Hello,

We make inspection equipment and sell it from a catalogue to contractors who check painted steel tanks, ship hulls and towers. They want fewer scaffolds and fewer people on ropes. Please design a tethered, tracked crawler that clings to steel by magnets, carries a probe up the wall and shows the operator the surface ahead, also in the dark.

It must carry 10 kg on a vertical wall in any heading, with the load's centre up to 50 mm above its mounting face. The steel is 6 mm or thicker, under up to 0.4 mm of paint, with weld beads 4 mm high. We want a margin of two against sliding, and it must still hold when a snagged tether pulls with 200 N. It should run at 0.2 m/s unloaded, turn on the spot, and notice a plate edge before its tracks bear on it. If power fails or someone presses stop, it stays where it is.

One person carries it, so 9.5 kg at most without payload. With all fittings it must fit a case 430 x 350 x 110 mm inside. It works outdoors, to IP54.

Our ground unit gives 24 V and up to 25 A; steady draw should stay within 170 W. The tether needs an M20 panel socket with a flat 9 mm from its centre, and brings power, a two-channel stop loop, RS-485 and video. Our probes clamp with M4 or M5 T-nuts in 6 mm slots and report by 2.4 GHz radio. The safety line is a 4 mm cord with a spliced eye; allow 740 N along the wall and 345 N away from it.

We expect to sell 200 a year as a mid-priced product. We are a small machining and sheet-metal shop and assemble by hand. There is no money for casting dies or large moulds; small tools pay only for pieces that we use by the thousand.

**Design reasoning**

**Staying on the wall**

I start with the worst wall. I allow 8.4 kg for the crawler, so with 10 kg of payload it weighs 18.4 × 9.81 = 181 N. At a friction of 0.5 and a margin of two, the magnets must pull 181 × 2 / 0.5 = 724 N. Permanent magnets are the only sensible kind, since electromagnets would let go with the power.

Tipping is harder. The payload's centre lies 144 mm above the steel, which gives 14 N m; the crawler's own weight brings that to about 17.5 N m. A 200 N tether at an eye 36 mm up adds 7.2, so 24.7 N m in all.

The obvious place for the magnets is in the track pads. With a pad on every second belt tooth, 15 pads a side lie on the wall, and I estimate 23 N each through 1 mm of rubber and the paint: 690 N. But the lower run is a free belt, so the pads peel off one after another. I estimate that they add only about 22 N m against tipping nose-up, less than the 24.7 needed, and a weld bead lifts some of them off.

So a second magnet pulls on the hull itself: three N50M blocks of 60 x 40 x 18 mm in a Halbach row, with the strong side to the wall. I estimate 265 N across the 17 mm under the belly and the 2 mm floor. It sits 44 mm ahead of the middle, because nose-up is the usual way to climb. Its lever to the rear axle is 187 mm, so alone it holds 265 × 0.187 = 50 N m nose-up, 32 sideways and 26 nose-down. Belts can slacken on the wall, so each of these must exceed the 24.7; blocks of 15 mm would pull 210 N and hold only 21 nose-down. Together the magnets pull 955 N.

**Eighty pads and two belts**

A half-inch roller chain of the track's length would weigh about 0.5 kg a side and rust outdoors. A steel-corded polyurethane timing belt, section L with 80 teeth, weighs 165 g. On 20-tooth pulleys it gives a wheelbase of 285.75 mm. I set each run to 750 N. At the peak wheel torque of 19 N m the tight run reaches 750 + 19,000 / 30.3 / 2 = 1,063 N, against cords good for 1,700.

At 80 pads a crawler we use 16,000 a year, which pays for a small follow-on die and a rubber mould. Each pad is a stamped steel yoke, a 2 mm magnet and a moulded nitrile cap, bonded into one spare part. Two M2.5 screws hold it through the belt. They clamp on steel sleeves, so that their preload bypasses the polyurethane.

Each track runs between two milled 6061 plates, 46 mm apart on two posts. The lower run is free to follow the steel. When a bead lifts it by about 2 mm, its teeth meet acetal shoes under the posts and slide over them. Screws in the plates draw the front axle forward to tension the belt, and set screws then clamp it.

**Two drives in a 150 mm hull**

A straight climb takes 181 / 2 × 0.0303 = 2.7 N m a side, plus about 1 of drag; with 200 N of tether it is 6.8. I choose gearmotors of 75:1, rated at 7 N m and 56 rpm, 41 W at the output. Running light they reach 67 rpm. Climbing without payload takes about 2.2 N m a side, which leaves 64 rpm, or 0.2 m/s; 80:1 would leave only 0.19. The controller limits each motor to 8.5 A, which gives the peak of 19 N m. Turning on the spot scrubs the pads sideways. I estimate 9.7 N m on paint, and 18.7 on bare steel with the tether pulling. That is within the 19 N m peak but above the rating, so turns must be slow and brief.

Motor, planetary stages, brake and encoder are 136 mm long in line. Two end to end need 272 mm, and the hull is 150 wide inside. Even one behind the other they would leave 14 mm for a coupling that needs 29. Right-angle gearboxes let both motors lie lengthwise, and keep the two sides mirror images.

The belt pulls on the wheel with 1,500 N. I keep that out of the gearbox: the shaft runs in its own bearings, one at the hull wall and one in the outer plate, and an Oldham coupling passes torque only. The outer bearing takes about 880 N; at a rating of 2.4 kN that is 20 million turns, some 5,500 hours at 60 rpm. With the pull spread along the pulley, the shaft sees about 90 MPa of bending at every turn, before allowing for its keyway, and the coupling key's flank 19,000 / 6 / (8 × 1.5) = 264 MPa at peak. Shaft and hubs are therefore hardened and tempered 420 stainless.

**The box around them**

Milling the hull from one block means buying 340 x 170 x 64 mm of aluminium, 10 kg, to throw most of it away. A die casting needs a tool that we can't pay for. Instead two milled walls, 10 mm thick and pocketed to a 2 mm skin, take the screws of floor and covers, and laser-cut 2 mm sheet closes the rest. Non-setting sealant fills the seams, lip seals guard the shafts, and the deck squeezes a 1.6 mm foam gasket to 1 mm on shim rings.

Two T-slot rails on the deck take the probes. At the nose, one milled mount holds the safety eye and the camera, between two lights. The eye's pull goes through a bulkhead into both walls. The camera looks 30° down, with the eye above its view. A range sensor in the chin looks at the steel 40 mm ahead of the front axles.

**Stopping, and the leads**

Each stop channel opens its own switch in the motor supply and in the brake supply, so either one cuts the motors and drops the brakes. These are spring-applied, 0.3 N m on the rotor, or 22.5 N m at the wheel through 75:1; a parked, loaded crawler with a snagged tether asks 5.8. I use no relays, and the encoders are optical, because the hull magnet's stray field would disturb relays and Hall sensors.

Both boards lie over the hull magnet under the deck, with plugs and fuses in reach from above. The tether's leads run forward from the tail through a saddle. No cable crosses a moving joint, and an eye below the socket carries the tether's pull.

**Building and mending it**

Floor and walls go together first, then the magnet in its cradle; from then on bench and tools must be non-magnetic. Bulkhead, nose, drives, tail, boards, tracks and deck follow. A pad changes with two screws once its belt is off. A gearmotor is worse: its bolts lie behind the pulley, so track, deck, tail cover and the leads' saddle come off first. I accept that for the short, stiff drive.

**Check against the brief**

- Size: met, 388 x 310 x 97 mm over eyes and antenna housings, in a case of 430 x 350 x 110.
- Mass: met by estimate, 8.4 kg of the 9.5 allowed. I aimed for 7.5; the hull magnet with its cradle costs 1.1.
- Sliding: 955 × 0.5 / 181 = 2.6 against the two asked, and 1.25 with 200 N on the tether. To be tested, as the pulls are estimates. That is on flat steel. On a bead the hull magnet may pull only 215 N, so a margin of two needs (724 − 215) / 23, or 23 of the 30 pads, on the steel; how many stay there has to be worked out.
- Tipping and weld beads: I estimate at least 30 N m across a 4 mm bead, against 24.7. To be tested. With slack belts the hull magnet must hold alone, also nose-down with the tether pulling, which takes 24.7 / 0.099 = 250 N. I estimate 265 N, a thin margin, to be tested on 6 mm steel. On a weld bead it falls short: 4 mm under the front wheels lift the magnet by 4 × 187 / 286 = 2.6 mm, which I estimate leaves 215 N, or 215 × 0.099 = 21 N m. That holds the load's 17.5, but not the 24.7 with the tether pulling too; then only the safety line holds the crawler. This stays open: before release the hull magnet needs thicker blocks that still pull 250 N at that lift, and a cradle to suit. Belt tension is checked before each job. A taller payload is not allowed.
- Speed: not shown yet. Climbing without payload, 64 rpm at the wheel give 64 / 60 × 2π × 0.0303 = 0.2 m/s with next to nothing in hand, to be tested as the drag is a guess. More drag would call for a faster gearmotor. Turning on the spot: within peak torque on paint by estimate, but a hard turn takes about 18.7 of the 19 N m, too close to count as shown, so it is to be tested. If it stalls, the drives need more peak torque.
- Edge warning: partly missed. The one sensor sees 40 mm ahead of the front axles, which covers an edge met squarely; the stopping distance is to be tested. An edge met at more than about 14° from square, or in reverse, can reach a track first, so the operator must watch for it. Each track therefore needs a range sensor looking past its outer corner at both ends; their reach has to be worked out from the stopping distance, and they need leads outside the hull.
- View ahead: camera and lights are there; the picture in the dark is to be tested.
- Parking after a stop or power failure: met at the brakes; grip as above.
- Supply: 7 A × 24 V = 168 W at the crawler's socket with both motors at their rating, against 170; the tether's own loss comes on top. At the ground unit the limit is therefore not shown: the loss has to be worked out from the tether's resistance, and the steady motor current capped to suit. The brief peak of 17.75 A is within the ground unit's 25.
- Safety line: the eye's legs see 345 × 18 / 2 = 3.1 N m each, about 250 MPa, and A4-80 yields at 600. The whole path is to be pull-tested, also with the line pulling sideways.
- IP54: to be tested.
- Tether socket and T-nuts: met, M20 with the flat 9 mm from its centre, and 6 mm slots. Radio: fitted, its link to the probes to be tested.
- Volume: suits 200 a year, with dies and moulds only for the pads' small pieces. Price: not costed.

The model below still has the single edge sensor and the 18 mm hull magnet blocks. Both must be changed before I release it.

design.py (build123d, millimetres) builds the pieces and their assembly, and ends with product, the parts list, where each made piece names the folder of its shop programs. Its other words: bodies: what moves as one, the first standing still; joins: how the copies of a body hold; joints: a tree, each at 0 in the pose drawn; couples: gears, screws, belts and cables; rolls: how it runs on the floor; cables: drawn only; order: each copy with the way it comes from, and how far; show: about six seconds of the product at work; along: threaded on before the wire is fixed; carries: the load of its use; yearly: how many are made in a year; spec: the ratings, loads, sizes and flows of such a product; drives: what moves each axis; tools: tool points with their payload. Part 1 of 3:

FILE: design.py
"""Magnetic track crawler for inspecting steel walls. x runs from nose to tail; the left side is -y."""

from math import cos, degrees, hypot, pi, radians, sin, sqrt, tan

from build123d import *


LEFT, RIGHT = SIDES = (-1, 1)
NOSE, TAIL = ENDS = (-1, 1)
UP, DOWN = (Align.CENTER, Align.CENTER, Align.MIN), (Align.CENTER, Align.CENTER, Align.MAX)
CLEAR = {2.5: 2.9, 3: 3.4, 4: 4.5, 5: 5.5}  # clearance holes
SINK = {3: 6.8, 4: 9.0, 5: 11.2}  # countersinks for ISO 10642
PITCH = {2.5: 0.45, 3: 0.5, 4: 0.7, 5: 0.8}
LEAD_IN, GLUE_GAP = 0.4, 0.1
PRESS_HOLE, NUT_SHANK, NUT_THREAD = 4.2, 1.4, 5.5  # M3 clinch nuts and standoffs
DOWEL_D, DOWEL_L, DOWEL_HOLE_DEPTH = 4, 10, 6.5  # ISO 2338
DOWEL_PRESS, DOWEL_SLIP = 3.98, 4.02  # reamed: tight in the posts, sliding in the plates

# Belt and pulleys: ISO 5296 and ISO 5294, section L
BELT_PITCH, BELT_TEETH, PULLEY_TEETH = 9.525, 80, 20
BELT_W, BELT_R, BELT_BACK = 40, 30, 2.5
TOOTH_H, TOOTH_TIP, FLANK = 1.9, 3.25, 20
PULLEY_D, PULLEY_W, GROOVE_H, GROOVE_W = 59.9, 41, 2.67, 3.05
PITCH_R = PULLEY_TEETH * BELT_PITCH / (2 * pi)
WHEELBASE = (BELT_TEETH - PULLEY_TEETH) / 2 * BELT_PITCH
AXLE_X, TRACK_Y = WHEELBASE / 2, 122
WHEEL_TURN = 4.5
IDLER_WINDOW, DRIVE_WINDOW = (20, 10.5, 36), (18, 14.5, 30)  # lightening windows in the pulleys: radius, width and arc
FLANGE_D, FLANGE_T, FLANGE_BORE, FLANGE_HOLE, FLANGE_R = 65, 2, 21, 6, 21
FLANGE_THREAD, FLANGE_FLARE = 8, 20  # ISO 5294: the rim leans away from the belt
RELIEF_W, RELIEF_D = 6, 56.4  # grooves in the pulleys for the heads of the pad screws

# Pads
PADS, PAD_L, PAD_T, PAD_SKIN, PAD_SCREW_Y = BELT_TEETH // 2, 12.5, 4.5, 1, 10
PAD_DRAFT, PAD_PLAY = 3, 0.1
DRAIN_HOLE = 2.6  # in the belt, between the pads
SLEEVE_D, SLEEVE_BORE, SLEEVE_FLANGE, SLEEVE_T, SQUEEZE = 4.5, 2.7, 7, 0.6, 0.2  # a pad screw clamps its sleeve on the yoke, and the flange squeezes the belt by this
SLEEVE_L, BELT_NOTCH = BELT_BACK - SLEEVE_T, SLEEVE_FLANGE + 0.2  # the flange lies level with the teeth's roots
YOKE_L, YOKE_W, YOKE_T, YOKE_R = 10, 37, 1.5, 1
YOKE_COLLAR_D, YOKE_COLLAR_H = 2.5 + YOKE_T, 1.1  # drawn up round each thread, which is then 1 d long
MAGNET_T, MAGNET_HOLE = PAD_T - PAD_SKIN - YOKE_T, YOKE_COLLAR_D + 0.2
AXLE_Z = BELT_R + BELT_BACK + PAD_T

# Track frames
PLATE_T, PLATE_GAP, BEVEL = 10, 46, 5
INNER_Y, OUTER_Y = TRACK_Y - PLATE_GAP / 2, TRACK_Y + PLATE_GAP / 2  # the faces toward the belt
PLATE_LOW, PLATE_TOP, PLATE_NOSE, PLATE_TAIL, SHOULDER_X = 12.5, 63.5, -171, 163.5, 113.5
NOSE_EDGE, TAIL_EDGE, HEEL_X = (20.5, 51), (21.5, 52), (-144, 150)
ARCH_Z, ARCH_TOP_X, ARCH_FOOT_X, ARCH_R = 27.5, 66, 93, 12
SLOT_W, SLOT_SLANT, SLOT_DEPTH = 7, 45, 2.5  # the rib behind each post shows as a floor in the long slots
SLOTS = [(21.5, 43, 25), (45, 43, 25), (68.5, 43, 25), (102, 38.5, 35)]  # x, z, length between centres
PLATE_SKIN, POCKET_R = 2, 4.5
PLATE_POCKETS = [(-94, 94, 29.8, 57.5), (106, 127, 18, 55), (-129, -106, 18, 54.5)]  # x and z ranges
INNER_WINDOWS = [(-66, -3, 32, 59), (3, 66, 32, 59), (-128, -108, 19, 55), (-94, -82, 24, 58), (82, 94, 24, 58)]
INNER_RING_D = 54
POST_X, POST_T, POST_H, POST_Z, POST_SCREWS, POST_BORE, POST_THREAD = 100, 10, 46, 36, 37, 24, 12
DOWEL_Z = 27
GUIDE_L, GUIDE_W, GUIDE_T, GUIDE_RAMP = 220, 14, 6, 2  # it lies between the rows of pad screws
SHOE_L, SHOE_W, SHOE_H, SHOE_SOLE, SHOE_PLAY = 24, 36, 12, 2, 0.2
SHOE_RAMP, SHOE_SLOPE, SHOE_SCREW = 6.5, 30, 6  # the screw lies this far above the post's foot
RIB_X, RIB_W = 75, 12  # two ribs stand the inner plate off the hull
MOUNTS, MOUNT_THREAD = [(end * RIB_X, z) for end in ENDS for z in (36, 54)], 7
AXLE_FLATS, AXLE_PLAY, AXLE_SLOT_R, AXLE_SLOT_DEPTH = 10, 0.1, 3.2, 8.7  # the flats keep the axle's threads in line with their screws
PULL, SLACK = 2, 4  # tension travel either way; each run is set to 750 N, at which 33 N lift the middle of the upper one by 3
CLAMP_IN, CLAMP_L, CLAMP_THREAD = 4, 10, 11  # from below, this far inside each plate, a set screw then clamps the axle in its slot
TENSION_SEAT_X, TENSION_BORE = -165, 7.5
CAP_D = 17

# Hull
SHEET, BEND_R = 2, 2
HULL_X, HULL_Y, BELLY, HULL_TOP = 170, 85, 17, 81
CREASE_X, SLOPE, CHIN = 135, 20, 11
RIB_H = INNER_Y - PLATE_T - HULL_Y
BROW_Z = HULL_TOP - (HULL_X - CREASE_X) * tan(radians(SLOPE))
LIP = 14  # the floor's ends lap inside the covers
WALL_T, WALL_SKIN, EDGE_THREAD = 10, 2, 7
WALL_Y, SCREW_Y = HULL_Y - WALL_T, HULL_Y - WALL_T / 2
WALL_POCKETS = [(-155, -82, 30, 65), (-68, 68, 30, 68), (82, 121, 30, 68)]
WALL_BAYS = [(-130, -91, 23, 75), (-68, -49, 23, 75), (-39, -15, 23, 75), (5, 61, 23, 75)]  # the pockets run on between the threads in the wall's edges
HATCH_X, HATCH_R, SEAM = (-90, 90), 5, 1
FLOOR_SCREW_X = (-135, -75, -44, 0, 75, 115)
SLOPE_SCREW, FACE_SCREW_Z, CHIN_SCREW = 11, 62.5, 7
TAIL_SCREW_Z = 43
BULKHEAD_T, BULKHEAD_H, BULKHEAD_WINDOW, BULKHEAD_WINDOW_Y = 10, 34, (28, 24), 47
BULKHEAD_SCREW_Z = (36, 49.5)

# Hull magnet: three blocks lie side by side on the floor as a Halbach row, strong side to the wall, and hold the wheels down whatever the belts do
BLOCKS, BLOCK_L, BLOCK_W, BLOCK_T, HULL_MAGNET_X = 3, 60, 40, 18, -44
CRADLE_WALL, CRADLE_EAR, CRADLE_RELIEF, CRADLE_R = 2, (9, 8), 4.5, 3.2  # reliefs clear the blocks' corners
CRADLE_ROOM = BLOCK_L + 2 * GLUE_GAP, BLOCKS * BLOCK_W + 2 * GLUE_GAP
CRADLE_H = BLOCK_T + CRADLE_WALL

# Deck and rails
GASKET_T, GASKET_GAP, GASKET_FRONT, SHIM_D = 1.6, 1, -102, 6  # shim rings stop the deck at this gap
DECK_Z = HULL_TOP + GASKET_GAP
DECK_X, WING_X, WING_Y, NOTCH_D = (-122, 106), (-119, 94), 101, 24
DECK_SCREW_X, DECK_NUT_Y = (-86, -10, 66, 98), (-68, 0, 68)
RAIL_X, RAIL_L, RAIL_Y, RAIL_MITRE = -106, 190, 50.5, 35
RAIL_W, RAIL_H, RAIL_WALL, RAIL_FLOOR, RAIL_SLOT = 26, 10, 1.5, 2.8, 6  # slot for M4 and M5 T-nuts of series 6
RAIL_SCREW_X, HOLD_DOWN_X = (-80, -8, 64), -96  # a fourth screw in each rail draws the deck's front onto its gasket
SWITCH_X, PANEL_PLAY, LAMP_X, LAMP_Y, LAMP_HOLE = -122, 0.2, -129.5, 64, 6.2
SWITCH_D, SOCKET_D, FLANGE_RIM = 16, 20, 2  # panel threads
SOCKET_Z, SOCKET_FLAT, DOUBLER, DOUBLER_Z = 52, 9, (80, 34), 47.5  # the flat keeps the socket from turning
TETHER_EYE_Z, TETHER_EYE_D, TETHER_EYE_OUT, TETHER_EYE_LEG = 36, 4, 5, 9
O_CORD, O_GROOVE_W, O_GROOVE_H = 1.2, 1.6, 0.9  # under the flanges of switch and socket
POD_L, POD_W, POD_H, POD_Y, POD_AT = 40, 34, 16, 62.5, 18
POD_POCKET, POD_DEPTH, POD_SCREWS, POD_THREAD, LEAD_HOLE = (17, 28), 13, 25, 9, 4

# Lights, camera and safety eye; places on the nose are across and up from the middle of the camera mount
MOUNT_Z, MOUNT_W, MOUNT_T, MOUNT_R, MOUNT_SCREWS = 48.5, 39, 7, 6, 26
HOOD_W, HOOD_H, HOOD_UP, HOOD_OUT, HOOD_BEVEL = 13, 12, 7, 15, 2.5
CAMERA_AT, CAMERA_D, CAMERA_L = (6, -4), 7, 11.5
CAMERA_DIP, CAMERA_BROW = 30, 1  # its window looks down at the wall, so that eye and safety line lie above its field of view
SENSOR_AT, SENSOR_D, SENSOR_L, LENS_D, LENS_WINDOW = (5, 17), 8, 12, 5, 5.5  # in the chin, clear of the line: it finds edges and steps 40 ahead of the idlers
EYE_SPAN, EYE_UP, EYE_D, EYE_OUT = 21, 3, 5, 10  # takes the spliced eye of the safety line, a cord of 4
EYE_LEG, EYE_COLLAR = 15, 1.2
NOSE_WINDOW = (32, 19, 7)  # passes the camera's plug, and takes the eye's nuts
LIGHT_AT = [(49.5, 1), (-49.5, 1)]
BEZEL_L, BEZEL_H, BEZEL_T, BEZEL_R = 60, 19, 8, 3
LIGHT_L, LIGHT_H, LIGHT_R, LIGHT_FLARE = 36, 9, 3, 1.5
PANE_L, PANE_H, PANE_R, PANE_T, PANE_SEAT, PANE_PLAY = 40, 13, 5, 2, 6, 0.2
BEZEL_SCREWS, BEZEL_BORE, BEZEL_BORE_DEPTH = [(22, 6), (-22, -6)], 5.2, 1.5
PLUG_WINDOW = (12, 9)

# Drive line, none of it seen from outside; distances are from the middle of the hull
SHAFT_D, SHAFT_FIT, SHAFT_PRESS, COLLAR_D = 12, 11.98, 12.01, 15  # g6 and k5
BEARING_D, BEARING_W, BEARING_RING = 24, 6, 15.8  # 6901-2RS
BEARING_Y, FLOAT, IDLER_BORE = 82, 0.3, 23.98  # N7 in the idlers
SEAL_D, SEAL_W = 22, 5  # DIN 3760
CLIP_D, CLIP_T, CLIP_GROOVE = 11.5, 1, 1.1  # DIN 471
KEY, KEY_DEPTH, KEYWAY_TO = 4, 2.5, 7.8  # DIN 6885
SIDE_PLAY = 0.3  # lets the idler axle slide between the plates
RING_D, RING_T, WASHER_T = 15.5, (PLATE_GAP - PULLEY_W - SIDE_PLAY) / 2, PLATE_T - BEARING_W
END_BEARING_Y = TRACK_Y + PULLEY_W / 2 + RING_T
IDLER_L, IDLER_COLLAR, AXLE_SHOULDER = 63, 28.8, 22.5  # the collar is 0.2 shorter than the room between the bearings
HOUSING_D, HOUSING_L, HOUSING_LIP, HOUSING_MOUTH = 46, INNER_Y - HULL_Y, 2, 17
HOUSING_SCREWS, HOUSING_BORE, HOUSING_BORE_DEPTH = [(-17.5, 0), (17.5, 0)], 6, 4
PILOT_D, PILOT_L, PILOT_PLAY, WALL_BORE, WALL_RECESS = 28, 2, 0.04, 21, 3.5
BOLT_SQUARE, BOLT_BORE, BOLT_BORE_DEPTH, BOLT_SEAL_T = 25, 7.5, 6, 1
BOX, BOX_R, BOX_Y, BOX_PILOT, MOTOR_RISE = 34, 7, 29, 24, 8
BRACKET_Y = BOX_Y + BOX / 2
BRACKET_L, OUTPUT_Y = WALL_Y - BRACKET_Y, BRACKET_Y + PILOT_L + 0.5  # the output's shoulder
HUB_D, HUB_L, DOG_W, DOG_H, SET_SCREW_AT = 23, 11, 6, 3, 4  # Oldham coupling
SLIDER_T, SLIDER_BORE, SLIDER_PLAY, DOG_PLAY = 7, 10, 0.1, 0.06
COUPLING_GAP = SLIDER_T + 2 * SLIDER_PLAY
COUPLING_Y = OUTPUT_Y + HUB_L + COUPLING_GAP / 2
SHAFT_Y, SHAFT_THREAD = (COUPLING_Y + COUPLING_GAP / 2, END_BEARING_Y + BEARING_W - FLOAT), 11
SHAFT_KEYS = [(TRACK_Y, 28), (SHAFT_Y[0] + 7, 12)]  # middle and length
PLANET_D, PLANET_L, MOTOR_D, MOTOR_L, BRAKE_D, BRAKE_L, ENCODER_D, ENCODER_L = 40, 34, 42, 66, 38, 24, 32, 12
PLANET_X = -BOX / 2
MOTOR_X = PLANET_X - PLANET_L
BRAKE_X = MOTOR_X - MOTOR_L
ENCODER_X = BRAKE_X - BRAKE_L
RATIO, RATED, PEAK = 75, 7, 19  # N m at the wheel

# Electronics: both boards lie under the hatch, over the hull magnet, and the upper one leaves the lower one's sockets and fuses free
STANDOFF_L, STANDOFF_THREAD, PILLAR_H, PCB_T = 28, 6, 12, 1.6  # the lower board's height over the belly comes first
FLOOR_STANDOFF_L = STANDOFF_L - PILLAR_H  # a pillar on each floor standoff makes up the height
CRADLE_STANDOFF_L = STANDOFF_L - SHEET - BLOCK_T
DRIVE_AT, DRIVE_SIZE, DRIVE_Z = (-50, 0), (74, 136), BELLY + STANDOFF_L
CONTROL_AT, CONTROL_SIZE, CONTROL_Z = (-64, 0), (46, 136), DRIVE_Z + PCB_T + PILLAR_H
RADIO_AT, RADIO_SIZE, RADIO_PINS, RADIO_LIFT, RADIO_H = (0, 52), (18, 24), 20.32, 2.5, 6  # on the control board
RADIO_POLES, HEADER_PITCH = (4, 3), 2.54  # its two rows of pins differ, so that it goes in one way round only
CLIP_X, CLIP_Z, CLIP_OUT, SADDLE_X = (-10, 75), 73, 3, 14  # holders of the long leads
BOARD_EDGE, BOARD_SCREWS, BOARD_R, BOARD_HOLE, POWER_PIN_HOLE = 4, 72, 3, 3.2, 1.7
FUSE_AT, FUSE_PINS, FUSE_PIN_HOLE = [(18, side * 38) for side in SIDES], (3.4, 9.92), 1.8  # holders for MINI blade fuses, ISO 8820-3 type F
HOLDER_SIZE, FUSE_BLADE, FUSE_BLADES = (6.7, 16, 7.4), (0.8, 2.8, 6.5), 8.1
PLUGS = {  # JST headers with their plugs, a size of its own for each job: series, poles, length, width, height
    "Supply plug": ("VH", 6, 23.7, 8.5, 16.5),
    "Motor plug": ("VH", 4, 15.8, 8.5, 16.5),
    "Stop plug": ("XH", 4, 12.4, 5.8, 9.8),
    "Light lead plug": ("PH", 2, 5.9, 4.5, 8),
    "Lamp plug": ("PH", 3, 7.9, 4.5, 8),
    "Camera plug": ("PH", 4, 9.9, 4.5, 8),
    "Encoder plug": ("PH", 5, 11.9, 4.5, 8),
    "Sensor plug": ("PH", 6, 13.9, 4.5, 8),
    "Data plug": ("PH", 7, 15.9, 4.5, 8),
    "Link plug": ("PH", 14, 29.9, 4.5, 8),
    "Light plug": ("PH", 2, 8, 5, 8.6),
}
SERIES = {"VH": (3.96, 10), "XH": (2.5, 3), "PH": (2, 2)}  # pitch and amperes
DRIVE_PORTS = {  # plug, x and y on the board; the pins stand in a row along y
    "supply": ("Supply plug", 30, 0),
    "left motor": ("Motor plug", 30, -54),
    "right motor": ("Motor plug", 30, 54),
    "stop loop": ("Stop plug", 30, 22),
    "switch": ("Stop plug", 18, 22),
    "drive link": ("Link plug", 19, -13),
}
CONTROL_PORTS = {
    "control link": ("Link plug", 18, -14),
    "left encoder": ("Encoder plug", 18, -48),
    "right encoder": ("Encoder plug", 18, 48),
    "tether data": ("Data plug", 18, 13),
    "left lamp": ("Lamp plug", -18, -59),
    "right lamp": ("Lamp plug", -18, 59),
    "left light": ("Light lead plug", -18, -46),
    "right light": ("Light lead plug", -18, 46),
    "camera": ("Camera plug", -18, -10),
    "sensor": ("Sensor plug", -18, 8),
}


# ---- Places

def seat(at, out):
    """A place on a face; its z points out of the face."""
    return Plane(origin=at, z_dir=out).location


def grid(width, height, at=(0, 0)):
    return [(at[0] + i * width / 2, at[1] + j * height / 2) for i in (-1, 1) for j in (-1, 1)]


def board_holes(size, at=(0, 0)):
    return grid(size[0] - 2 * BOARD_EDGE, BOARD_SCREWS, at)


def across(y):
    """The upright plane at y; a sketch on it is drawn in x and z, and grows toward -y."""
    return Plane.XZ.offset(-y)


def on_axle(side, x, y, turn=WHEEL_TURN):
    """A place on a wheel's axis, y from the middle; its z points outboard and its y up."""
    return Location((x, side * y, AXLE_Z), (0, -side * turn, 0)) * Rot(-90 * side, 0, 90 + 90 * side)


def on_belt(pitches):
    """Wheel centre and angle under a point of the belt, counted rearward from the tooth at the top of the idler."""
    run, half = (pitches * BELT_PITCH + radians(WHEEL_TURN) * PITCH_R) % (BELT_TEETH * BELT_PITCH), pi * PITCH_R
    way, run = (1, run) if run < WHEELBASE + half else (-1, run - WHEELBASE - half)
    return way * (min(run, WHEELBASE) - AXLE_X), degrees(max(run - WHEELBASE, 0) / PITCH_R) + 90 - 90 * way


def belt_place(pitches, radius):
    x, angle = on_belt(pitches)
    return Location((x, 0, 0), (0, angle, 0)) * Pos(0, 0, radius)


def slope_plane(end):
    """The sloping top of nose or tail, from its crease downward."""
    c, s = cos(radians(SLOPE)), sin(radians(SLOPE))
    return Plane((end * CREASE_X, 0, HULL_TOP), x_dir=(end * c, 0, -s), z_dir=(end * s, 0, c))


NOSE_FACE = Plane((-HULL_X, 0, MOUNT_Z), x_dir=(0, -1, 0), z_dir=(-1, 0, 0)).location
CHIN_FACE = Plane((CHIN - HULL_X, 0, BELLY), x_dir=(-1, 0, 1), z_dir=(-1, 0, -1)).location
SENSOR_SEAT = CHIN_FACE * Pos(SENSOR_AT)
CRADLE_PLACE = Pos(HULL_MAGNET_X, 0, BELLY + SHEET)
CRADLE_SCREW_AT = grid(CRADLE_ROOM[0] + 2 * CRADLE_WALL - CRADLE_EAR[0], CRADLE_ROOM[1] + 2 * CRADLE_WALL + CRADLE_EAR[1])
CRADLE_RELIEF_AT = grid(*(size - CRADLE_RELIEF / 2 for size in CRADLE_ROOM))
CRADLE_SEATS = [seat((HULL_MAGNET_X + x, y, BELLY), (0, 0, -1)) for x, y in CRADLE_SCREW_AT]
POD_PLACES = [slope_plane(TAIL).location * Pos(POD_AT, side * POD_Y) for side in SIDES]
POD_SCREW_AT = [(-POD_SCREWS / 2, 0), (POD_SCREWS / 2, 0)]
EYE_LEGS = [(side * EYE_SPAN / 2, EYE_UP) for side in SIDES]
BEZEL_SCREW_AT = [(x + u, y + v) for x, y in LIGHT_AT for u, v in BEZEL_SCREWS]
FLOOR_SEATS = [seat((x, side * SCREW_Y, BELLY), (0, 0, -1)) for side in SIDES for x in FLOOR_SCREW_X]
SLOPE_SEATS = [slope_plane(NOSE).location * Pos(SLOPE_SCREW, side * SCREW_Y) for side in SIDES]
FACE_SEATS = [seat((-HULL_X, side * SCREW_Y, FACE_SCREW_Z), (-1, 0, 0)) for side in SIDES]
CHIN_SEATS = [CHIN_FACE * Pos(CHIN_SCREW, side * SCREW_Y) for side in SIDES]
TAIL_SEATS = [seat((HULL_X, side * SCREW_Y, z), (1, 0, 0)) for side in SIDES for z in (TAIL_SCREW_Z, FACE_SCREW_Z)]
DECK_SCREW_AT = [(x, side * SCREW_Y) for side in SIDES for x in DECK_SCREW_X]
DECK_NUT_AT = [(DECK_SCREW_X[-1], y) for y in DECK_NUT_Y]
HOLD_DOWN_AT = [(HOLD_DOWN_X, side * RAIL_Y) for side in SIDES]
SHIM_AT = DECK_SCREW_AT + DECK_NUT_AT + HOLD_DOWN_AT
RAIL_SCREW_AT = [(x, side * RAIL_Y) for side in SIDES for x in RAIL_SCREW_X]
LAMP_SEATS = [Pos(LAMP_X, side * LAMP_Y, HULL_TOP) for side in SIDES]
SWITCH_SEAT, SOCKET_SEAT = Pos(SWITCH_X, 0, HULL_TOP), Plane.YZ.location * Pos(0, SOCKET_Z, HULL_X)
POST_SCREW_AT = [at for end in ENDS for at in ((end * POST_X, POST_Z - POST_SCREWS / 2), (end * POST_X, POST_Z + POST_SCREWS / 2))]
TETHER_EYE_SEAT = Plane.YZ.location * Pos(0, TETHER_EYE_Z, HULL_X)
TETHER_EYE_LEGS = [TETHER_EYE_SEAT * Pos(side * EYE_SPAN / 2, 0) for side in SIDES]
DOWEL_AT = [(end * POST_X, DOWEL_Z) for end in ENDS]
PILLAR_AT, REAR_SCREW_AT = board_holes(CONTROL_SIZE, CONTROL_AT), board_holes(DRIVE_SIZE, DRIVE_AT)[2:]
STANDOFF_AT, CRADLE_STANDOFF_AT = PILLAR_AT[:2], [(x - HULL_MAGNET_X, y) for x, y in PILLAR_AT[2:] + REAR_SCREW_AT]
DRIVE_HOLES = [(x - DRIVE_AT[0], y - DRIVE_AT[1]) for x, y in PILLAR_AT + REAR_SCREW_AT]
FLANGE_SCREW_AT = [(FLANGE_R * cos(a), FLANGE_R * sin(a)) for a in (radians(45 + 90 * k) for k in range(4))]
WALL_THREADS = ([p * Pos(0, 0, -SHEET) for p in FLOOR_SEATS + SLOPE_SEATS + FACE_SEATS + TAIL_SEATS]
                + [p * Pos(0, 0, -2 * SHEET) for p in CHIN_SEATS] + [Pos(x, y, HULL_TOP - SHEET) for x, y in DECK_SCREW_AT])


# ---- Outlines and features that several pieces share

def inset(points, depth):
    """The line that runs at this depth to the left of a line of points."""
    ways = [(Vector(*b) - Vector(*a)).normalized() for a, b in zip(points, points[1:])]
    lefts = [Vector(-w.Y, w.X) for w in ways]
    shifts = [(a + b) / (1 + a.dot(b)) for a, b in zip(lefts[:1] + lefts, lefts + lefts[-1:])]
    return [(x + depth * s.X, y + depth * s.Y) for (x, y), s in zip(points, shifts)]


def cover_line(end):
    """The outside of an end cover in x and z, with the metal to its left."""
    line = [(HULL_X - CHIN, BELLY), (HULL_X, BELLY + CHIN), (HULL_X, BROW_Z), (CREASE_X, HULL_TOP), (SEAM / 2, HULL_TOP)]
    return [(end * x, z) for x, z in line[::end]]


def floor_line():
    crease, rise = HULL_X - CHIN - SHEET * sqrt(2), LIP / sqrt(2)
    return [(-crease - rise, BELLY + rise), (-crease, BELLY), (crease, BELLY), (crease + rise, BELLY + rise)]


def bent_section(line):
    """The section of a bent sheet whose outside follows the line."""
    inner = inset(line, SHEET)
    with BuildSketch() as section:
        with BuildLine():
            FilletPolyline(*line, radius=BEND_R + SHEET)
            FilletPolyline(*inner, radius=BEND_R)
            Line(line[0], inner[0])
            Line(line[-1], inner[-1])
        make_face()
    return section.sketch


def windows(ranges):
    with BuildSketch() as rounded:
        for x0, x1, y0, y1 in ranges:
            with Locations(((x0 + x1) / 2, (y0 + y1) / 2)):
                RectangleRounded(x1 - x0, y1 - y0, POCKET_R)
    return rounded.sketch


def turned(profile):
    """A body of revolution about z, from points (diameter, z)."""
    with BuildPart() as body:
        with BuildSketch(Plane.XZ):
            Polygon(*[(d / 2, z) for d, z in profile], align=None)
        revolve(axis=Axis.Z)
    return body.part


def sleeve_profile(outer, bore, length, edge=LEAD_IN, start=0):
    e, a, b = 2 * edge, start, start + length
    return [(bore + e, a), (outer - e, a), (outer, a + edge), (outer, b - edge), (outer - e, b), (bore + e, b), (bore, b - edge), (bore, a + edge)]


def drill_depth(size, thread):
    return thread + 2 * PITCH[size]


def tapped(size, thread):
    """A blind tapped hole below z = 0: the thread, the core hole beyond it and the drill's point."""
    core, depth = size - PITCH[size], drill_depth(size, thread)
    return turned([(0, 0), (size, 0), (size, -thread), (core, -thread), (core, -depth), (0, -depth - 0.3 * core)])


def dowel_hole(diameter):
    """A blind reamed hole below z = 0, with the drill's point."""
    return turned([(0, 0), (diameter, 0), (diameter, -DOWEL_HOLE_DEPTH), (0, -DOWEL_HOLE_DEPTH - 0.3 * diameter)])


def socket_hole():
    with BuildSketch() as hole:
        Circle((SOCKET_D + PANEL_PLAY) / 2)
        split(bisect_by=Plane.XZ.offset(SOCKET_FLAT + 0.1), keep=Keep.BOTTOM)
    return hole.sketch


def countersunk(size, depth):
    """A countersunk clearance hole below z = 0."""
    cone = (SINK[size] - CLEAR[size]) / 2
    return turned([(0, 0), (SINK[size], 0), (CLEAR[size], -cone), (CLEAR[size], -depth), (0, -depth)])


def cut(tool, places):
    with Locations(*places):
        add(tool, mode=Mode.SUBTRACT)


def pierce(diameter, places, depth=SHEET):
    """Holes through a sheet or plate, from places on its outside."""
    with Locations(*places):
        Cylinder(diameter / 2, depth, align=DOWN, mode=Mode.SUBTRACT)


# ---- Hull

def side_wall():
    """The left wall, in the hull's coordinates."""
    half = inset(cover_line(TAIL), SHEET)[1:4]
    chin = (HULL_X - CHIN - 2 * SHEET * sqrt(2) + SHEET, BELLY + SHEET)
    half = [chin, (half[0][0], chin[1] + half[0][0] - chin[0]), *half[1:]]
    with BuildPart() as wall:
        with BuildSketch(across(-WALL_Y)) as outline:
            Polygon(*half, *[(-x, z) for x, z in half[::-1]], align=None)
            fillet(outline.vertices(), BEND_R)
        extrude(amount=WALL_T)
        with BuildSketch(across(-WALL_Y)):
            add(windows(WALL_POCKETS + WALL_BAYS))
        extrude(amount=WALL_T - WALL_SKIN, mode=Mode.SUBTRACT)
        outer, inner = HULL_Y - BEARING_Y, WALL_RECESS
        bore = turned([(0, 0), (PILOT_D + 2 * LEAD_IN, 0), (PILOT_D, -LEAD_IN), (PILOT_D, -outer), (WALL_BORE, -outer), (WALL_BORE, inner - WALL_T),
                       (PILOT_D, inner - WALL_T), (PILOT_D, LEAD_IN - WALL_T), (PILOT_D + 2 * LEAD_IN, -WALL_T), (0, -WALL_T)])
        face = across(-HULL_Y).location
        cut(bore, [face * Pos(AXLE_X, AXLE_Z)])
        pierce(CLEAR[4], [face * Pos(at) for at in grid(BOLT_SQUARE, BOLT_SQUARE, (AXLE_X, AXLE_Z))], WALL_T)
        cut(tapped(3, EDGE_THREAD), [face * Pos(AXLE_X + x, AXLE_Z + z) for x, z in HOUSING_SCREWS])
        cut(tapped(4, MOUNT_THREAD), [face * Pos(at) for at in MOUNTS])
        cut(countersunk(3, WALL_T), [face * Pos(SHEET + BULKHEAD_T / 2 - HULL_X, z) for z in BULKHEAD_SCREW_Z])
        cut(tapped(3, EDGE_THREAD), [p for p in WALL_THREADS if p.position.Y < 0])
    return wall.part


def make_left_wall():
    return side_wall()


def make_right_wall():
    with BuildPart() as wall:
        add(mirror(side_wall(), Plane.XZ, mode=Mode.PRIVATE))
    return wall.part


def make_floor():
    with BuildPart() as floor:
        with BuildSketch(Plane.XZ):
            add(bent_section(floor_line()))
        extrude(amount=HULL_Y, both=True)
        cut(countersunk(3, SHEET), FLOOR_SEATS + CRADLE_SEATS)
        pierce(LENS_D, [SENSOR_SEAT * Pos(0, 0, -SHEET)])
        pierce(CLEAR[3], [p * Pos(0, 0, -SHEET) for p in CHIN_SEATS])
        pierce(PRESS_HOLE, [Pos(x, y, BELLY + SHEET) for x, y in STANDOFF_AT])
    return floor.part


def end_cover(end):
    """Nose or tail cover: two arms run on along the walls and frame the hatch."""
    with BuildPart() as cover:
        with BuildSketch(Plane.XZ):
            add(bent_section(cover_line(end)))
        extrude(amount=HULL_Y, both=True)
        with BuildSketch(Plane.XY.offset(HULL_TOP)):
            with Locations((sum(HATCH_X) / 2, 0)):
                RectangleRounded(HATCH_X[1] - HATCH_X[0], 2 * WALL_Y, HATCH_R)
        extrude(amount=-SHEET, mode=Mode.SUBTRACT)
        pierce(CLEAR[3], [Pos(x, y, HULL_TOP) for x, y in DECK_SCREW_AT if x * end > 0])
    return cover.part


def make_nose_cover():
    with BuildPart() as cover:
        add(end_cover(NOSE))
        pierce(CLEAR[3], SLOPE_SEATS + FACE_SEATS + CHIN_SEATS)
        pierce(CLEAR[2.5], [NOSE_FACE * Pos(at) for at in BEZEL_SCREW_AT])
        pierce(CLEAR[5], [NOSE_FACE * Pos(at) for at in grid(MOUNT_SCREWS, MOUNT_SCREWS)])
        pierce(SWITCH_D + PANEL_PLAY, [SWITCH_SEAT])
        pierce(LENS_WINDOW, [SENSOR_SEAT])
        pierce(LAMP_HOLE, LAMP_SEATS)
        pierce(PRESS_HOLE, [Pos(x, y, HULL_TOP) for x, y in HOLD_DOWN_AT])
        with BuildSketch(Plane(NOSE_FACE)):
            RectangleRounded(*NOSE_WINDOW)
            with Locations(*LIGHT_AT):
                RectangleRounded(*PLUG_WINDOW, 1)
        extrude(amount=-SHEET, mode=Mode.SUBTRACT)
    return cover.part


def make_tail_cover():
    with BuildPart() as cover:
        add(end_cover(TAIL))
        pierce(CLEAR[3], TAIL_SEATS + [p * Pos(at) for p in POD_PLACES for at in POD_SCREW_AT])
        pierce(LEAD_HOLE, POD_PLACES)
        pierce(CLEAR[TETHER_EYE_D], TETHER_EYE_LEGS)
        extrude(SOCKET_SEAT * socket_hole(), amount=SHEET, dir=(-1, 0, 0), mode=Mode.SUBTRACT)
        pierce(PRESS_HOLE, [Pos(x, y, HULL_TOP) for x, y in DECK_NUT_AT])
    return cover.part


def make_socket_doubler():
    """Bonded inside the tail cover, behind the socket and the tether eye"""
    with BuildPart() as plate:
        with BuildSketch():
            RectangleRounded(*DOUBLER, POCKET_R)
            with Locations((0, SOCKET_Z - DOUBLER_Z)):
                add(socket_hole(), mode=Mode.SUBTRACT)
        extrude(amount=SHEET)
        pierce(CLEAR[TETHER_EYE_D], [(side * EYE_SPAN / 2, TETHER_EYE_Z - DOUBLER_Z, SHEET) for side in SIDES])
    return plate.part


def make_bulkhead():
    """Behind the nose: takes the pull of the safety eye into both walls"""
    with BuildPart() as bar:
        with BuildSketch():
            Rectangle(2 * WALL_Y, BULKHEAD_H)
            RectangleRounded(*NOSE_WINDOW, mode=Mode.SUBTRACT)
            with Locations(*[(side * BULKHEAD_WINDOW_Y, 0) for side in SIDES]):
                RectangleRounded(*BULKHEAD_WINDOW, POCKET_R, mode=Mode.SUBTRACT)
        extrude(amount=-BULKHEAD_T)
        pierce(5, grid(MOUNT_SCREWS, MOUNT_SCREWS), BULKHEAD_T)
        pierce(2.5, BEZEL_SCREW_AT, BULKHEAD_T)
        cut(tapped(3, EDGE_THREAD), bulkhead_threads())
    return bar.part


def bulkhead_threads():
    return [seat((side * WALL_Y, z - MOUNT_Z, -BULKHEAD_T / 2), (side, 0, 0)) for side in SIDES for z in BULKHEAD_SCREW_Z]


def make_magnet_cradle():
    """Shuts the hull magnet's blocks in against the floor, which takes their pull, and carries the boards; z = 0 lies on the floor"""
    x, y = (size / 2 + CRADLE_WALL for size in CRADLE_ROOM)
    wide, long = CRADLE_EAR
    end = [(x, y + long), (x - wide, y + long), (x - wide, y), (wide - x, y), (wide - x, y + long), (-x, y + long)]
    with BuildPart() as cradle:
        with BuildSketch() as outline:
            Polygon(*end, *[(-u, -v) for u, v in end], align=None)
            fillet(outline.vertices().group_by(lambda v: abs(v.Y))[0], POCKET_R)
            fillet(outline.vertices().group_by(lambda v: abs(v.Y))[-1], BEND_R)
        extrude(amount=CRADLE_H)
        with BuildSketch():
            RectangleRounded(*CRADLE_ROOM, CRADLE_R)
            with Locations(*CRADLE_RELIEF_AT):
                Circle(CRADLE_RELIEF / 2)
        extrude(amount=BLOCK_T, mode=Mode.SUBTRACT)
        cut(tapped(3, EDGE_THREAD), [seat((u, v, 0), (0, 0, -1)) for u, v in CRADLE_SCREW_AT])
        pierce(PRESS_HOLE, [(u, v, CRADLE_H) for u, v in CRADLE_STANDOFF_AT], CRADLE_WALL)
    return cradle.part


def make_deck():
    half = [(DECK_X[1], HULL_Y), (WING_X[1], WING_Y), (WING_X[0], WING_Y), (DECK_X[0], HULL_Y)]
    with BuildPart() as deck:
        with BuildSketch() as outline:
            Polygon(*half, *[(x, -y) for x, y in half[::-1]], align=None)
            fillet(outline.vertices(), BEND_R)
            with Locations((SWITCH_X, 0)):
                Circle(NOTCH_D / 2, mode=Mode.SUBTRACT)
        extrude(amount=SHEET)
        pierce(CLEAR[3], [(x, y, SHEET) for x, y in SHIM_AT])
        pierce(PRESS_HOLE, [(x, y, SHEET) for x, y in RAIL_SCREW_AT])
    return deck.part


def make_deck_gasket():
    with BuildPart() as gasket:
        with BuildSketch():
            with Locations(((GASKET_FRONT + DECK_X[1]) / 2, 0)):
                RectangleRounded(DECK_X[1] - GASKET_FRONT, 2 * HULL_Y, BEND_R)
            with Locations((sum(HATCH_X) / 2, 0)):
                RectangleRounded(HATCH_X[1] - HATCH_X[0], 2 * WALL_Y, HATCH_R, mode=Mode.SUBTRACT)
        extrude(amount=GASKET_T)
        pierce(SHIM_D, [(x, y, GASKET_T) for x, y in SHIM_AT])
    return gasket.part


def rail_section():
    """Across and up: a T-slot on top and one in each side."""
    w, h, t, slot = RAIL_W / 2, RAIL_H, RAIL_WALL, RAIL_SLOT
    half = [(w, 0), (w, 2 * t), (w - t, 2 * t), (w - t, t), (slot + 1, t), (slot, t + 1), (slot + t, h - 3 * t), (slot + t, h - t), (w - t, h - t), (w - t, h - 2 * t),
            (w, h - 2 * t), (w, h), (slot / 2, h), (slot / 2, h - t), (slot, h - t), (slot, slot), (slot - 2, RAIL_FLOOR)]
    return half + [(-y, z) for y, z in half[::-1]]


def make_rail():
    with BuildPart() as rail:
        with BuildSketch(Plane.YZ):
            Polygon(*rail_section(), align=None)
        extrude(amount=RAIL_L)
        split(bisect_by=Plane((0, 0, 0), z_dir=(1, 0, -tan(radians(RAIL_MITRE)))))
        pierce(CLEAR[3], [(x - RAIL_X, 0, RAIL_FLOOR) for x in (HOLD_DOWN_X, *RAIL_SCREW_X)], RAIL_FLOOR)
    return rail.part


def make_antenna_housing():
    with BuildPart() as pod:
        Box(POD_L, POD_W, POD_H, align=UP)
        with BuildSketch():
            RectangleRounded(*POD_POCKET, 3.5)
        extrude(amount=POD_DEPTH, mode=Mode.SUBTRACT)
        cut(tapped(3, POD_THREAD), [seat((x, y, 0), (0, 0, -1)) for x, y in POD_SCREW_AT])
    return pod.part


def make_camera_mount():
    """The hood keeps the safety line's eye out on the bow, off the camera."""
    with BuildPart() as mount:
        with BuildSketch():
            RectangleRounded(MOUNT_W, MOUNT_W, MOUNT_R)
        extrude(amount=MOUNT_T)
        with BuildSketch():
            with Locations((0, HOOD_UP)):
                Rectangle(HOOD_W, HOOD_H)
        extrude(amount=HOOD_OUT)
        chamfer(mount.edges().group_by(Axis.Z)[-1].sort_by(Axis.Y)[-1], HOOD_BEVEL)
        cut(countersunk(5, MOUNT_T), [(x, y, MOUNT_T) for x, y in grid(MOUNT_SCREWS, MOUNT_SCREWS)])
        pierce(CLEAR[EYE_D], [(x, y, MOUNT_T) for x, y in EYE_LEGS], MOUNT_T)
        pierce(CAMERA_D + GLUE_GAP, [(*CAMERA_AT, MOUNT_T)], MOUNT_T)
    return mount.part


def make_light_bezel():
    with BuildPart() as bezel:
        with BuildSketch():
            RectangleRounded(BEZEL_L, BEZEL_H, BEZEL_R)
            RectangleRounded(LIGHT_L, LIGHT_H, LIGHT_R, mode=Mode.SUBTRACT)
        extrude(amount=BEZEL_T)
        chamfer(bezel.faces().sort_by(Axis.Z)[-1].inner_wires()[0].edges(), LIGHT_FLARE)
        with BuildSketch():
            RectangleRounded(PANE_L + 2 * PANE_PLAY, PANE_H + 2 * PANE_PLAY, PANE_R + PANE_PLAY)
        extrude(amount=PANE_SEAT, mode=Mode.SUBTRACT)
        screws = [(x, y, BEZEL_T) for x, y in BEZEL_SCREWS]
        pierce(CLEAR[2.5], screws, BEZEL_T)
        pierce(BEZEL_BORE, screws, BEZEL_BORE_DEPTH)
    return bezel.part


def pane(thickness):
    with BuildPart() as part:
        with BuildSketch():
            RectangleRounded(PANE_L, PANE_H, PANE_R)
        extrude(amount=thickness)
    return part.part


def make_light_window():
    return pane(PANE_T)


# ---- Track frames: drawn in x and height, with z outboard on the left side

def plate_outline():
    return [(HEEL_X[1], PLATE_LOW), (PLATE_TAIL, TAIL_EDGE[0]), (PLATE_TAIL, TAIL_EDGE[1]), (SHOULDER_X, PLATE_TOP),
            (-SHOULDER_X, PLATE_TOP), (PLATE_NOSE, NOSE_EDGE[1]), (PLATE_NOSE, NOSE_EDGE[0]), (HEEL_X[0], PLATE_LOW)]


def plate_blank():
    with BuildSketch() as blank:
        Polygon(*plate_outline(), (-ARCH_FOOT_X, PLATE_LOW), (-ARCH_TOP_X, ARCH_Z), (ARCH_TOP_X, ARCH_Z), (ARCH_FOOT_X, PLATE_LOW), align=None)
        fillet([v for v in blank.vertices() if abs(v.Y - ARCH_Z) < 0.1], ARCH_R)
    return blank.sketch


def axle_slot():
    with BuildSketch() as slot:
        with Locations(((SLACK - PULL) / 2 - AXLE_X, AXLE_Z)):
            RectangleRounded(SHAFT_D + PULL + SLACK, AXLE_FLATS + AXLE_PLAY, AXLE_SLOT_R)
    return slot.sketch


TENSION_SEAT = seat((TENSION_SEAT_X, AXLE_Z, PLATE_T / 2), (-1, 0, 0))


def tension_hole():
    """The tension screw's head lies deep in the plate's nose, on a flat seat."""
    depth, end = TENSION_SEAT_X - PLATE_NOSE, AXLE_X + TENSION_SEAT_X
    return turned([(0, depth), (TENSION_BORE, depth), (TENSION_BORE, 0), (CLEAR[4], 0), (CLEAR[4], end), (0, end)])


CLAMP_SEAT = seat((-AXLE_X, PLATE_LOW, 0), (0, -1, 0))
CLAMP_DEPTH = AXLE_Z - (AXLE_FLATS + AXLE_PLAY) / 2 - PLATE_LOW


def clamp_hole():
    """The set screw's way up to the axle's slot, tapped at its far end."""
    start = CLAMP_THREAD - CLAMP_DEPTH
    return turned([(0, 0), (CLEAR[4], 0), (CLEAR[4], start), (4, start), (4, -CLAMP_DEPTH - 1), (0, -CLAMP_DEPTH - 1)])


def side_slots(rows):
    with BuildSketch() as slots:
        for end in ENDS:
            for x, z, length in rows:
                with Locations((end * x, z)):
                    SlotCenterToCenter(length, SLOT_W, rotation=-end * SLOT_SLANT)
    return slots.sketch


def outer_plate():
    rim = plate_outline()
    beyond = [tuple(2 * Vector(*a) - Vector(*b))[:2] for a, b in ((rim[0], rim[1]), (rim[-1], rim[-2]))]
    with BuildPart() as plate:
        with BuildSketch():
            Polygon(beyond[0], *rim[1:-1], beyond[1], align=None)
        extrude(amount=PLATE_T)
        chamfer(plate.edges().group_by(Axis.Z)[-1], BEVEL)
        extrude(plate_blank(), amount=PLATE_T, dir=(0, 0, 1), mode=Mode.INTERSECT)
        extrude(windows(PLATE_POCKETS), amount=PLATE_T - PLATE_SKIN, mode=Mode.SUBTRACT)
        extrude(axle_slot(), amount=AXLE_SLOT_DEPTH, mode=Mode.SUBTRACT)
        with BuildSketch(Plane.XY.offset(PLATE_T)):
            add(side_slots(SLOTS))
        extrude(amount=-SLOT_DEPTH, mode=Mode.SUBTRACT)
        depth = BEARING_W + FLOAT
        cut(turned([(0, 0), (BEARING_D + 2 * LEAD_IN, 0), (BEARING_D, LEAD_IN), (BEARING_D, depth), (CAP_D, depth), (CAP_D, PLATE_T), (0, PLATE_T)]), [(AXLE_X, AXLE_Z)])
        cut(countersunk(4, PLATE_T), [(x, z, PLATE_T) for x, z in POST_SCREW_AT])
        cut(dowel_hole(DOWEL_SLIP), [seat((x, z, 0), (0, 0, -1)) for x, z in DOWEL_AT])
        cut(tension_hole(), [TENSION_SEAT])
        cut(clamp_hole(), [Pos(0, 0, CLAMP_IN) * CLAMP_SEAT])
    return plate.part


def make_left_plate():
    return outer_plate()


def make_right_plate():
    with BuildPart() as plate:
        add(mirror(outer_plate(), Plane.XY, mode=Mode.PRIVATE))
    return plate.part


def inner_plate():
    with BuildPart() as plate:
        with BuildSketch() as outline:
            add(plate_blank())
            with Locations((AXLE_X, AXLE_Z)):
                Rectangle(INNER_RING_D, 2 * INNER_RING_D, align=(Align.MIN, Align.CENTER), mode=Mode.SUBTRACT)
                Circle(INNER_RING_D / 2)
            fillet([v for v in outline.vertices() if abs(hypot(v.X - AXLE_X, v.Y - AXLE_Z) - INNER_RING_D / 2) < 0.01 and v.X < AXLE_X - 1], ARCH_R)
            add(windows(INNER_WINDOWS), mode=Mode.SUBTRACT)
            add(axle_slot(), mode=Mode.SUBTRACT)
        extrude(amount=PLATE_T)
        with BuildSketch():
            with Locations(*[(end * RIB_X, AXLE_Z) for end in ENDS]):
                Rectangle(RIB_W, 2 * AXLE_Z)
            add(plate_blank(), mode=Mode.INTERSECT)
        extrude(amount=RIB_H, dir=(0, 0, -1))
        cut(turned([(0, 0), (HOUSING_D + 2 * LEAD_IN, 0), (HOUSING_D, LEAD_IN), (HOUSING_D, PLATE_T - LEAD_IN), (HOUSING_D + 2 * LEAD_IN, PLATE_T), (0, PLATE_T)]), [(AXLE_X, AXLE_Z)])
        pierce(CLEAR[4], [(x, z, PLATE_T) for x, z in POST_SCREW_AT + MOUNTS], PLATE_T + RIB_H)
        pierce(DOWEL_SLIP, [(x, z, PLATE_T) for x, z in DOWEL_AT], PLATE_T)
        cut(tension_hole(), [TENSION_SEAT])
        cut(clamp_hole(), [Pos(0, 0, PLATE_T - CLAMP_IN) * CLAMP_SEAT])
    return plate.part


def make_left_inner_plate():
    return inner_plate()


def make_right_inner_plate():
    with BuildPart() as plate:
        add(mirror(inner_plate(), Plane.XY, mode=Mode.PRIVATE))
    return plate.part


POST_DOWELS = [seat((0, side * PLATE_GAP / 2, DOWEL_Z - POST_Z), (0, side, 0)) for side in SIDES]
SHOE_THREAD = seat((POST_T / 2, 0, SHOE_SCREW - POST_H / 2), (1, 0, 0))
SHOE_SEAT = seat((SHOE_L / 2, 0, SHOE_SCREW), (1, 0, 0))


def post_threads():
    return [seat((0, side * PLATE_GAP / 2, way * POST_SCREWS / 2), (0, side, 0)) for side in SIDES for way in (-1, 1)]


def make_post():
    with BuildPart() as post:
        Box(POST_T, PLATE_GAP, POST_H)
        Cylinder(POST_BORE / 2, POST_T, rotation=(0, 90, 0), mode=Mode.SUBTRACT)
        cut(tapped(4, POST_THREAD), post_threads())
        cut(dowel_hole(DOWEL_PRESS), POST_DOWELS)
        pierce(4, [(0, 0, POST_H / 2)], POST_H / 2)
        pierce(3, [SHOE_THREAD], POST_T)
    return post.part


def make_track_guide():
    with BuildPart() as guide:
        Box(GUIDE_L, GUIDE_W, GUIDE_T, align=UP)
        chamfer(guide.edges().group_by(Axis.Z)[-1].filter_by(Axis.Y), GUIDE_RAMP)
        cut(countersunk(4, GUIDE_T), [(end * POST_X, 0, GUIDE_T) for end in ENDS])
    return guide.part


def make_track_shoe():
    """A saddle on the post's foot, which lies at z = 0: the belt's teeth slide over it when a weld lifts the lower run"""
    end, rise = SHOE_L / 2, SHOE_RAMP * tan(radians(SHOE_SLOPE))
    half = [(end - SHOE_RAMP, -SHOE_SOLE), (end, rise - SHOE_SOLE), (end, SHOE_H - SHOE_SOLE)]
    with BuildPart() as shoe:
        with BuildSketch(Plane.XZ):
            Polygon(*half, *[(-x, z) for x, z in half[::-1]], align=None)
            Rectangle(POST_T + SHOE_PLAY, SHOE_H, align=(Align.CENTER, Align.MIN), mode=Mode.SUBTRACT)
        extrude(amount=SHOE_W / 2, both=True)
        pierce(CLEAR[3], [SHOE_SEAT], end)
    return shoe.part

# ---- Wheels and drive line: z runs outboard along the axle

def pulley_section():
    """Pulley bar of section L; a groove lies on the x axis."""
    root, deep = PULLEY_D / 2 - GROOVE_H, 2 * GROOVE_H
    mouth = GROOVE_W / 2 + deep * tan(radians(FLANK))
    with BuildSketch() as section:
        Circle(PULLEY_D / 2)
        with PolarLocations(root, PULLEY_TEETH):
            Polygon((0, -GROOVE_W / 2), (deep, -mouth), (deep, mouth), (0, GROOVE_W / 2), align=None, mode=Mode.SUBTRACT)
    return section.sketch


def pulley_threads():
    return [seat((x, y, way * PULLEY_W / 2), (0, 0, way)) for way in (-1, 1) for x, y in FLANGE_SCREW_AT]


def pulley(bore, window):
    half, (radius, width, angle) = PULLEY_W / 2, window
    arcs = [Edge.make_circle(radius, start_angle=90 * k - angle / 2, end_angle=90 * k + angle / 2) for k in range(4)]
    with BuildPart() as wheel:
        with BuildSketch():
            add(pulley_section())
            for arc in arcs:
                SlotArc(arc, width, mode=Mode.SUBTRACT)
        extrude(amount=half, both=True)
        cut(turned([(0, -half), (bore + 2 * LEAD_IN, -half), (bore, LEAD_IN - half), (bore, half - LEAD_IN), (bore + 2 * LEAD_IN, half), (0, half)]), [(0, 0)])
        cut(ring(FLANGE_D, RELIEF_D, RELIEF_W), [(0, 0, way * PAD_SCREW_Y - RELIEF_W / 2) for way in (-1, 1)])
        cut(tapped(3, FLANGE_THREAD), pulley_threads())
    return wheel.part


def make_drive_pulley():
    with BuildPart() as wheel:
        add(pulley(SHAFT_D, DRIVE_WINDOW))
        with Locations((KEYWAY_TO / 2, 0)):
            Box(KEYWAY_TO, KEY, PULLEY_W, mode=Mode.SUBTRACT)
    return wheel.part


def make_idler_pulley():
    return pulley(IDLER_BORE, IDLER_WINDOW)


def flange_profile():
    """z = 0 lies on the pulley."""
    flare = (FLANGE_D / 2 - BELT_R) * tan(radians(FLANGE_FLARE))
    return [(FLANGE_BORE, 0), (2 * BELT_R, 0), (FLANGE_D, flare), (FLANGE_D, FLANGE_T), (FLANGE_BORE, FLANGE_T)]


def make_flange():
    with BuildPart() as flange:
        add(turned(flange_profile()))
        with Locations((0, 0, FLANGE_T)), PolarLocations(FLANGE_R, 4):
            Cylinder(FLANGE_HOLE / 2, FLANGE_T, align=DOWN, mode=Mode.SUBTRACT)
        cut(countersunk(3, FLANGE_T), [(x, y, FLANGE_T) for x, y in FLANGE_SCREW_AT])
    return flange.part


def drive_shaft_profile():
    """z is the distance from the middle of the hull."""
    (a, b), e, groove, collar = SHAFT_Y, LEAD_IN, BEARING_Y - CLIP_GROOVE, (BEARING_Y + BEARING_W, TRACK_Y - PULLEY_W / 2)
    return [(0, a), (SHAFT_FIT - 2 * e, a), (SHAFT_FIT, a + e), (SHAFT_FIT, groove), (CLIP_D, groove), (CLIP_D, BEARING_Y), (SHAFT_PRESS, BEARING_Y),
            (SHAFT_PRESS, collar[0]), (COLLAR_D - 2 * e, collar[0]), (COLLAR_D, collar[0] + 2 * e), (COLLAR_D, collar[1] - e), (COLLAR_D - 2 * e, collar[1]),
            (SHAFT_FIT, collar[1]), (SHAFT_FIT, b - e), (SHAFT_FIT - 2 * e, b), (0, b)]


def make_drive_shaft():
    with BuildPart() as shaft:
        add(turned(drive_shaft_profile()))
        with BuildSketch(Plane.YZ.offset(SHAFT_D / 2 - KEY_DEPTH)):
            for at, length in SHAFT_KEYS:
                with Locations((0, at)):
                    SlotOverall(length, KEY, rotation=90)
        extrude(amount=KEY, mode=Mode.SUBTRACT)
        cut(tapped(4, SHAFT_THREAD), [(0, 0, SHAFT_Y[1])])
    return shaft.part


def idler_axle_profile():
    end, collar, e = IDLER_L / 2, IDLER_COLLAR / 2, LEAD_IN
    half = [(COLLAR_D, collar - e), (COLLAR_D - 2 * e, collar), (SHAFT_FIT, collar), (SHAFT_FIT, end - e), (SHAFT_FIT - 2 * e, end), (0, end)]
    return [(d, -z) for d, z in half[::-1]] + half


TENSION_THREADS = [seat((SHAFT_D / 2, 0, way * (PLATE_GAP + PLATE_T) / 2), (1, 0, 0)) for way in (-1, 1)]


def make_idler_axle():
    with BuildPart() as axle:
        add(turned(idler_axle_profile()))
        with BuildSketch(Plane.YZ):
            with Locations(*grid(AXLE_FLATS + SHAFT_D, 2 * AXLE_SHOULDER + SHAFT_D)):
                Rectangle(SHAFT_D, SHAFT_D)
        extrude(amount=SHAFT_D, both=True, mode=Mode.SUBTRACT)
        pierce(4, TENSION_THREADS, SHAFT_D)
    return axle.part


def spacer_ring_profile():
    return sleeve_profile(RING_D, SHAFT_D + 0.1, RING_T, 0.2)


def make_spacer_ring():
    return turned(spacer_ring_profile())


def end_washer_profile():
    cone = (SINK[4] - CLEAR[4]) / 2
    return [(CLEAR[4], 0), (RING_D, 0), (RING_D, WASHER_T - 1), (RING_D - 2, WASHER_T), (SINK[4], WASHER_T), (CLEAR[4], WASHER_T - cone)]


def make_end_washer():
    return turned(end_washer_profile())


def housing_profile():
    """z = 0 lies on the hull's wall; the shoulder clamps the bearing's outer ring against the wall's recess."""
    e, pilot, outer, tip = LEAD_IN, PILOT_D - PILOT_PLAY, HOUSING_D - PILOT_PLAY, BEARING_Y - HULL_Y + 0.1
    shoulder, lip = BEARING_Y + BEARING_W - HULL_Y, HOUSING_L - HOUSING_LIP
    return [(BEARING_D + 2 * e, tip), (pilot - 2 * e, tip), (pilot, tip + e), (pilot, 0), (outer - 2 * e, 0), (outer, e), (outer, HOUSING_L - e), (outer - 2 * e, HOUSING_L),
            (HOUSING_MOUTH, HOUSING_L), (HOUSING_MOUTH, lip), (SEAL_D, lip), (SEAL_D, shoulder + e), (SEAL_D + e, shoulder), (BEARING_D, shoulder), (BEARING_D, tip + e)]


def make_bearing_housing():
    with BuildPart() as housing:
        add(turned(housing_profile()))
        bolts = [(x, y, HOUSING_L) for x, y in grid(BOLT_SQUARE, BOLT_SQUARE)]
        pierce(CLEAR[4], bolts, HOUSING_L)
        pierce(BOLT_BORE, bolts, BOLT_BORE_DEPTH)
        screws = [(x, y, HOUSING_L) for x, y in HOUSING_SCREWS]
        pierce(CLEAR[3], screws, HOUSING_L)
        pierce(HOUSING_BORE, screws, HOUSING_BORE_DEPTH)
    return housing.part


def make_motor_bracket():
    """z = 0 lies on the gearbox; the coupling turns inside."""
    tip, pilot, e = BRACKET_L + WALL_RECESS - 0.7, PILOT_D - PILOT_PLAY, LEAD_IN
    with BuildPart() as bracket:
        with BuildSketch():
            RectangleRounded(BOX, BOX, BOX_R)
        extrude(amount=BRACKET_L)
        add(turned([(0, 0), (pilot, 0), (pilot, tip - e), (pilot - 2 * e, tip), (0, tip)]))
        cut(turned([(0, 0), (BOX_PILOT + 2 * e, 0), (BOX_PILOT, e), (BOX_PILOT, tip), (0, tip)]), [(0, 0)])
        pierce(CLEAR[4], [(x, y, BRACKET_L) for x, y in grid(BOLT_SQUARE, BOLT_SQUARE)], BRACKET_L)
    return bracket.part


def hub_profile():
    """z = 0 is the face that the dogs stand on."""
    return sleeve_profile(HUB_D, SHAFT_D, HUB_L + DOG_H, start=-HUB_L)


SET_SCREW_SEAT = seat((0, -HUB_D / 2, -SET_SCREW_AT), (0, -1, 0))


def make_coupling_hub():
    with BuildPart() as hub:
        add(turned(hub_profile()))
        with BuildSketch(Plane.XZ):
            Polygon((DOG_W / 2, 0), (HUB_D, 0), (HUB_D, DOG_H), (DOG_W / 2 - LEAD_IN, DOG_H), (DOG_W / 2, DOG_H - LEAD_IN), align=None)
            mirror(about=Plane.YZ)
        extrude(amount=HUB_D, both=True, mode=Mode.SUBTRACT)
        with Locations((KEYWAY_TO / 2, 0)):
            Box(KEYWAY_TO, KEY, HUB_L, align=DOWN, mode=Mode.SUBTRACT)
        pierce(4, [SET_SCREW_SEAT], HUB_D / 2)
    return hub.part


def slider_profile():
    return sleeve_profile(HUB_D, SLIDER_BORE, SLIDER_T, start=-SLIDER_T / 2)


def make_coupling_slider():
    """Floats on the dogs of both hubs in grease, so that shaft and gearbox load each other with torque only."""
    floor = SLIDER_T / 2 - DOG_H - SLIDER_PLAY
    with BuildPart() as slider:
        add(turned(slider_profile()))
        with Locations(Pos(0, 0, floor), Pos(0, 0, -floor) * Rot(180, 0, 90)):
            Box(DOG_W + DOG_PLAY, 2 * HUB_D, SLIDER_T, align=UP, mode=Mode.SUBTRACT)
    return slider.part


# ---- Pads: z = 0 lies on the belt's back

def pad_envelope():
    with BuildPart() as block:
        with BuildSketch():
            RectangleRounded(PAD_L, BELT_W, YOKE_R)
        extrude(amount=PAD_T, taper=PAD_DRAFT)
    return block.part


def pad_room():
    with BuildPart() as room:
        with BuildSketch():
            RectangleRounded(YOKE_L + PAD_PLAY, YOKE_W + PAD_PLAY, YOKE_R)
        extrude(amount=PAD_T - PAD_SKIN)
    return room.part


def make_pad():
    with BuildPart() as pad:
        add(pad_envelope())
        add(pad_room(), mode=Mode.SUBTRACT)
    return pad.part


def pad_insert(thickness, hole):
    with BuildPart() as insert:
        with BuildSketch():
            RectangleRounded(YOKE_L, YOKE_W, YOKE_R)
            with Locations(*[(0, way * PAD_SCREW_Y) for way in (-1, 1)]):
                Circle(hole / 2, mode=Mode.SUBTRACT)
        extrude(amount=thickness)
    return insert.part


def make_pad_yoke():
    """Closes the magnet's flux behind it; two drawn collars are tapped for the screws that come through the belt."""
    with BuildPart() as yoke:
        add(pad_insert(YOKE_T, 2.5))
        with Locations(*[(0, way * PAD_SCREW_Y, YOKE_T) for way in (-1, 1)]):
            add(ring(YOKE_COLLAR_D, 2.5, YOKE_COLLAR_H))
    return yoke.part


def sleeve_outline():
    """z = 0 lies on the yoke."""
    return [(SLEEVE_BORE, 0), (SLEEVE_D, 0), (SLEEVE_D, SLEEVE_L), (SLEEVE_FLANGE, SLEEVE_L), (SLEEVE_FLANGE, BELT_BACK), (SLEEVE_BORE, BELT_BACK)]


def make_pad_sleeve():
    """Takes the pad screw's preload past the belt"""
    return turned(sleeve_outline())


def make_magnet():
    """Each half of its length is a pole: wide poles pull less on bare steel, and reach further over paint and welds."""
    return pad_insert(MAGNET_T, MAGNET_HOLE)
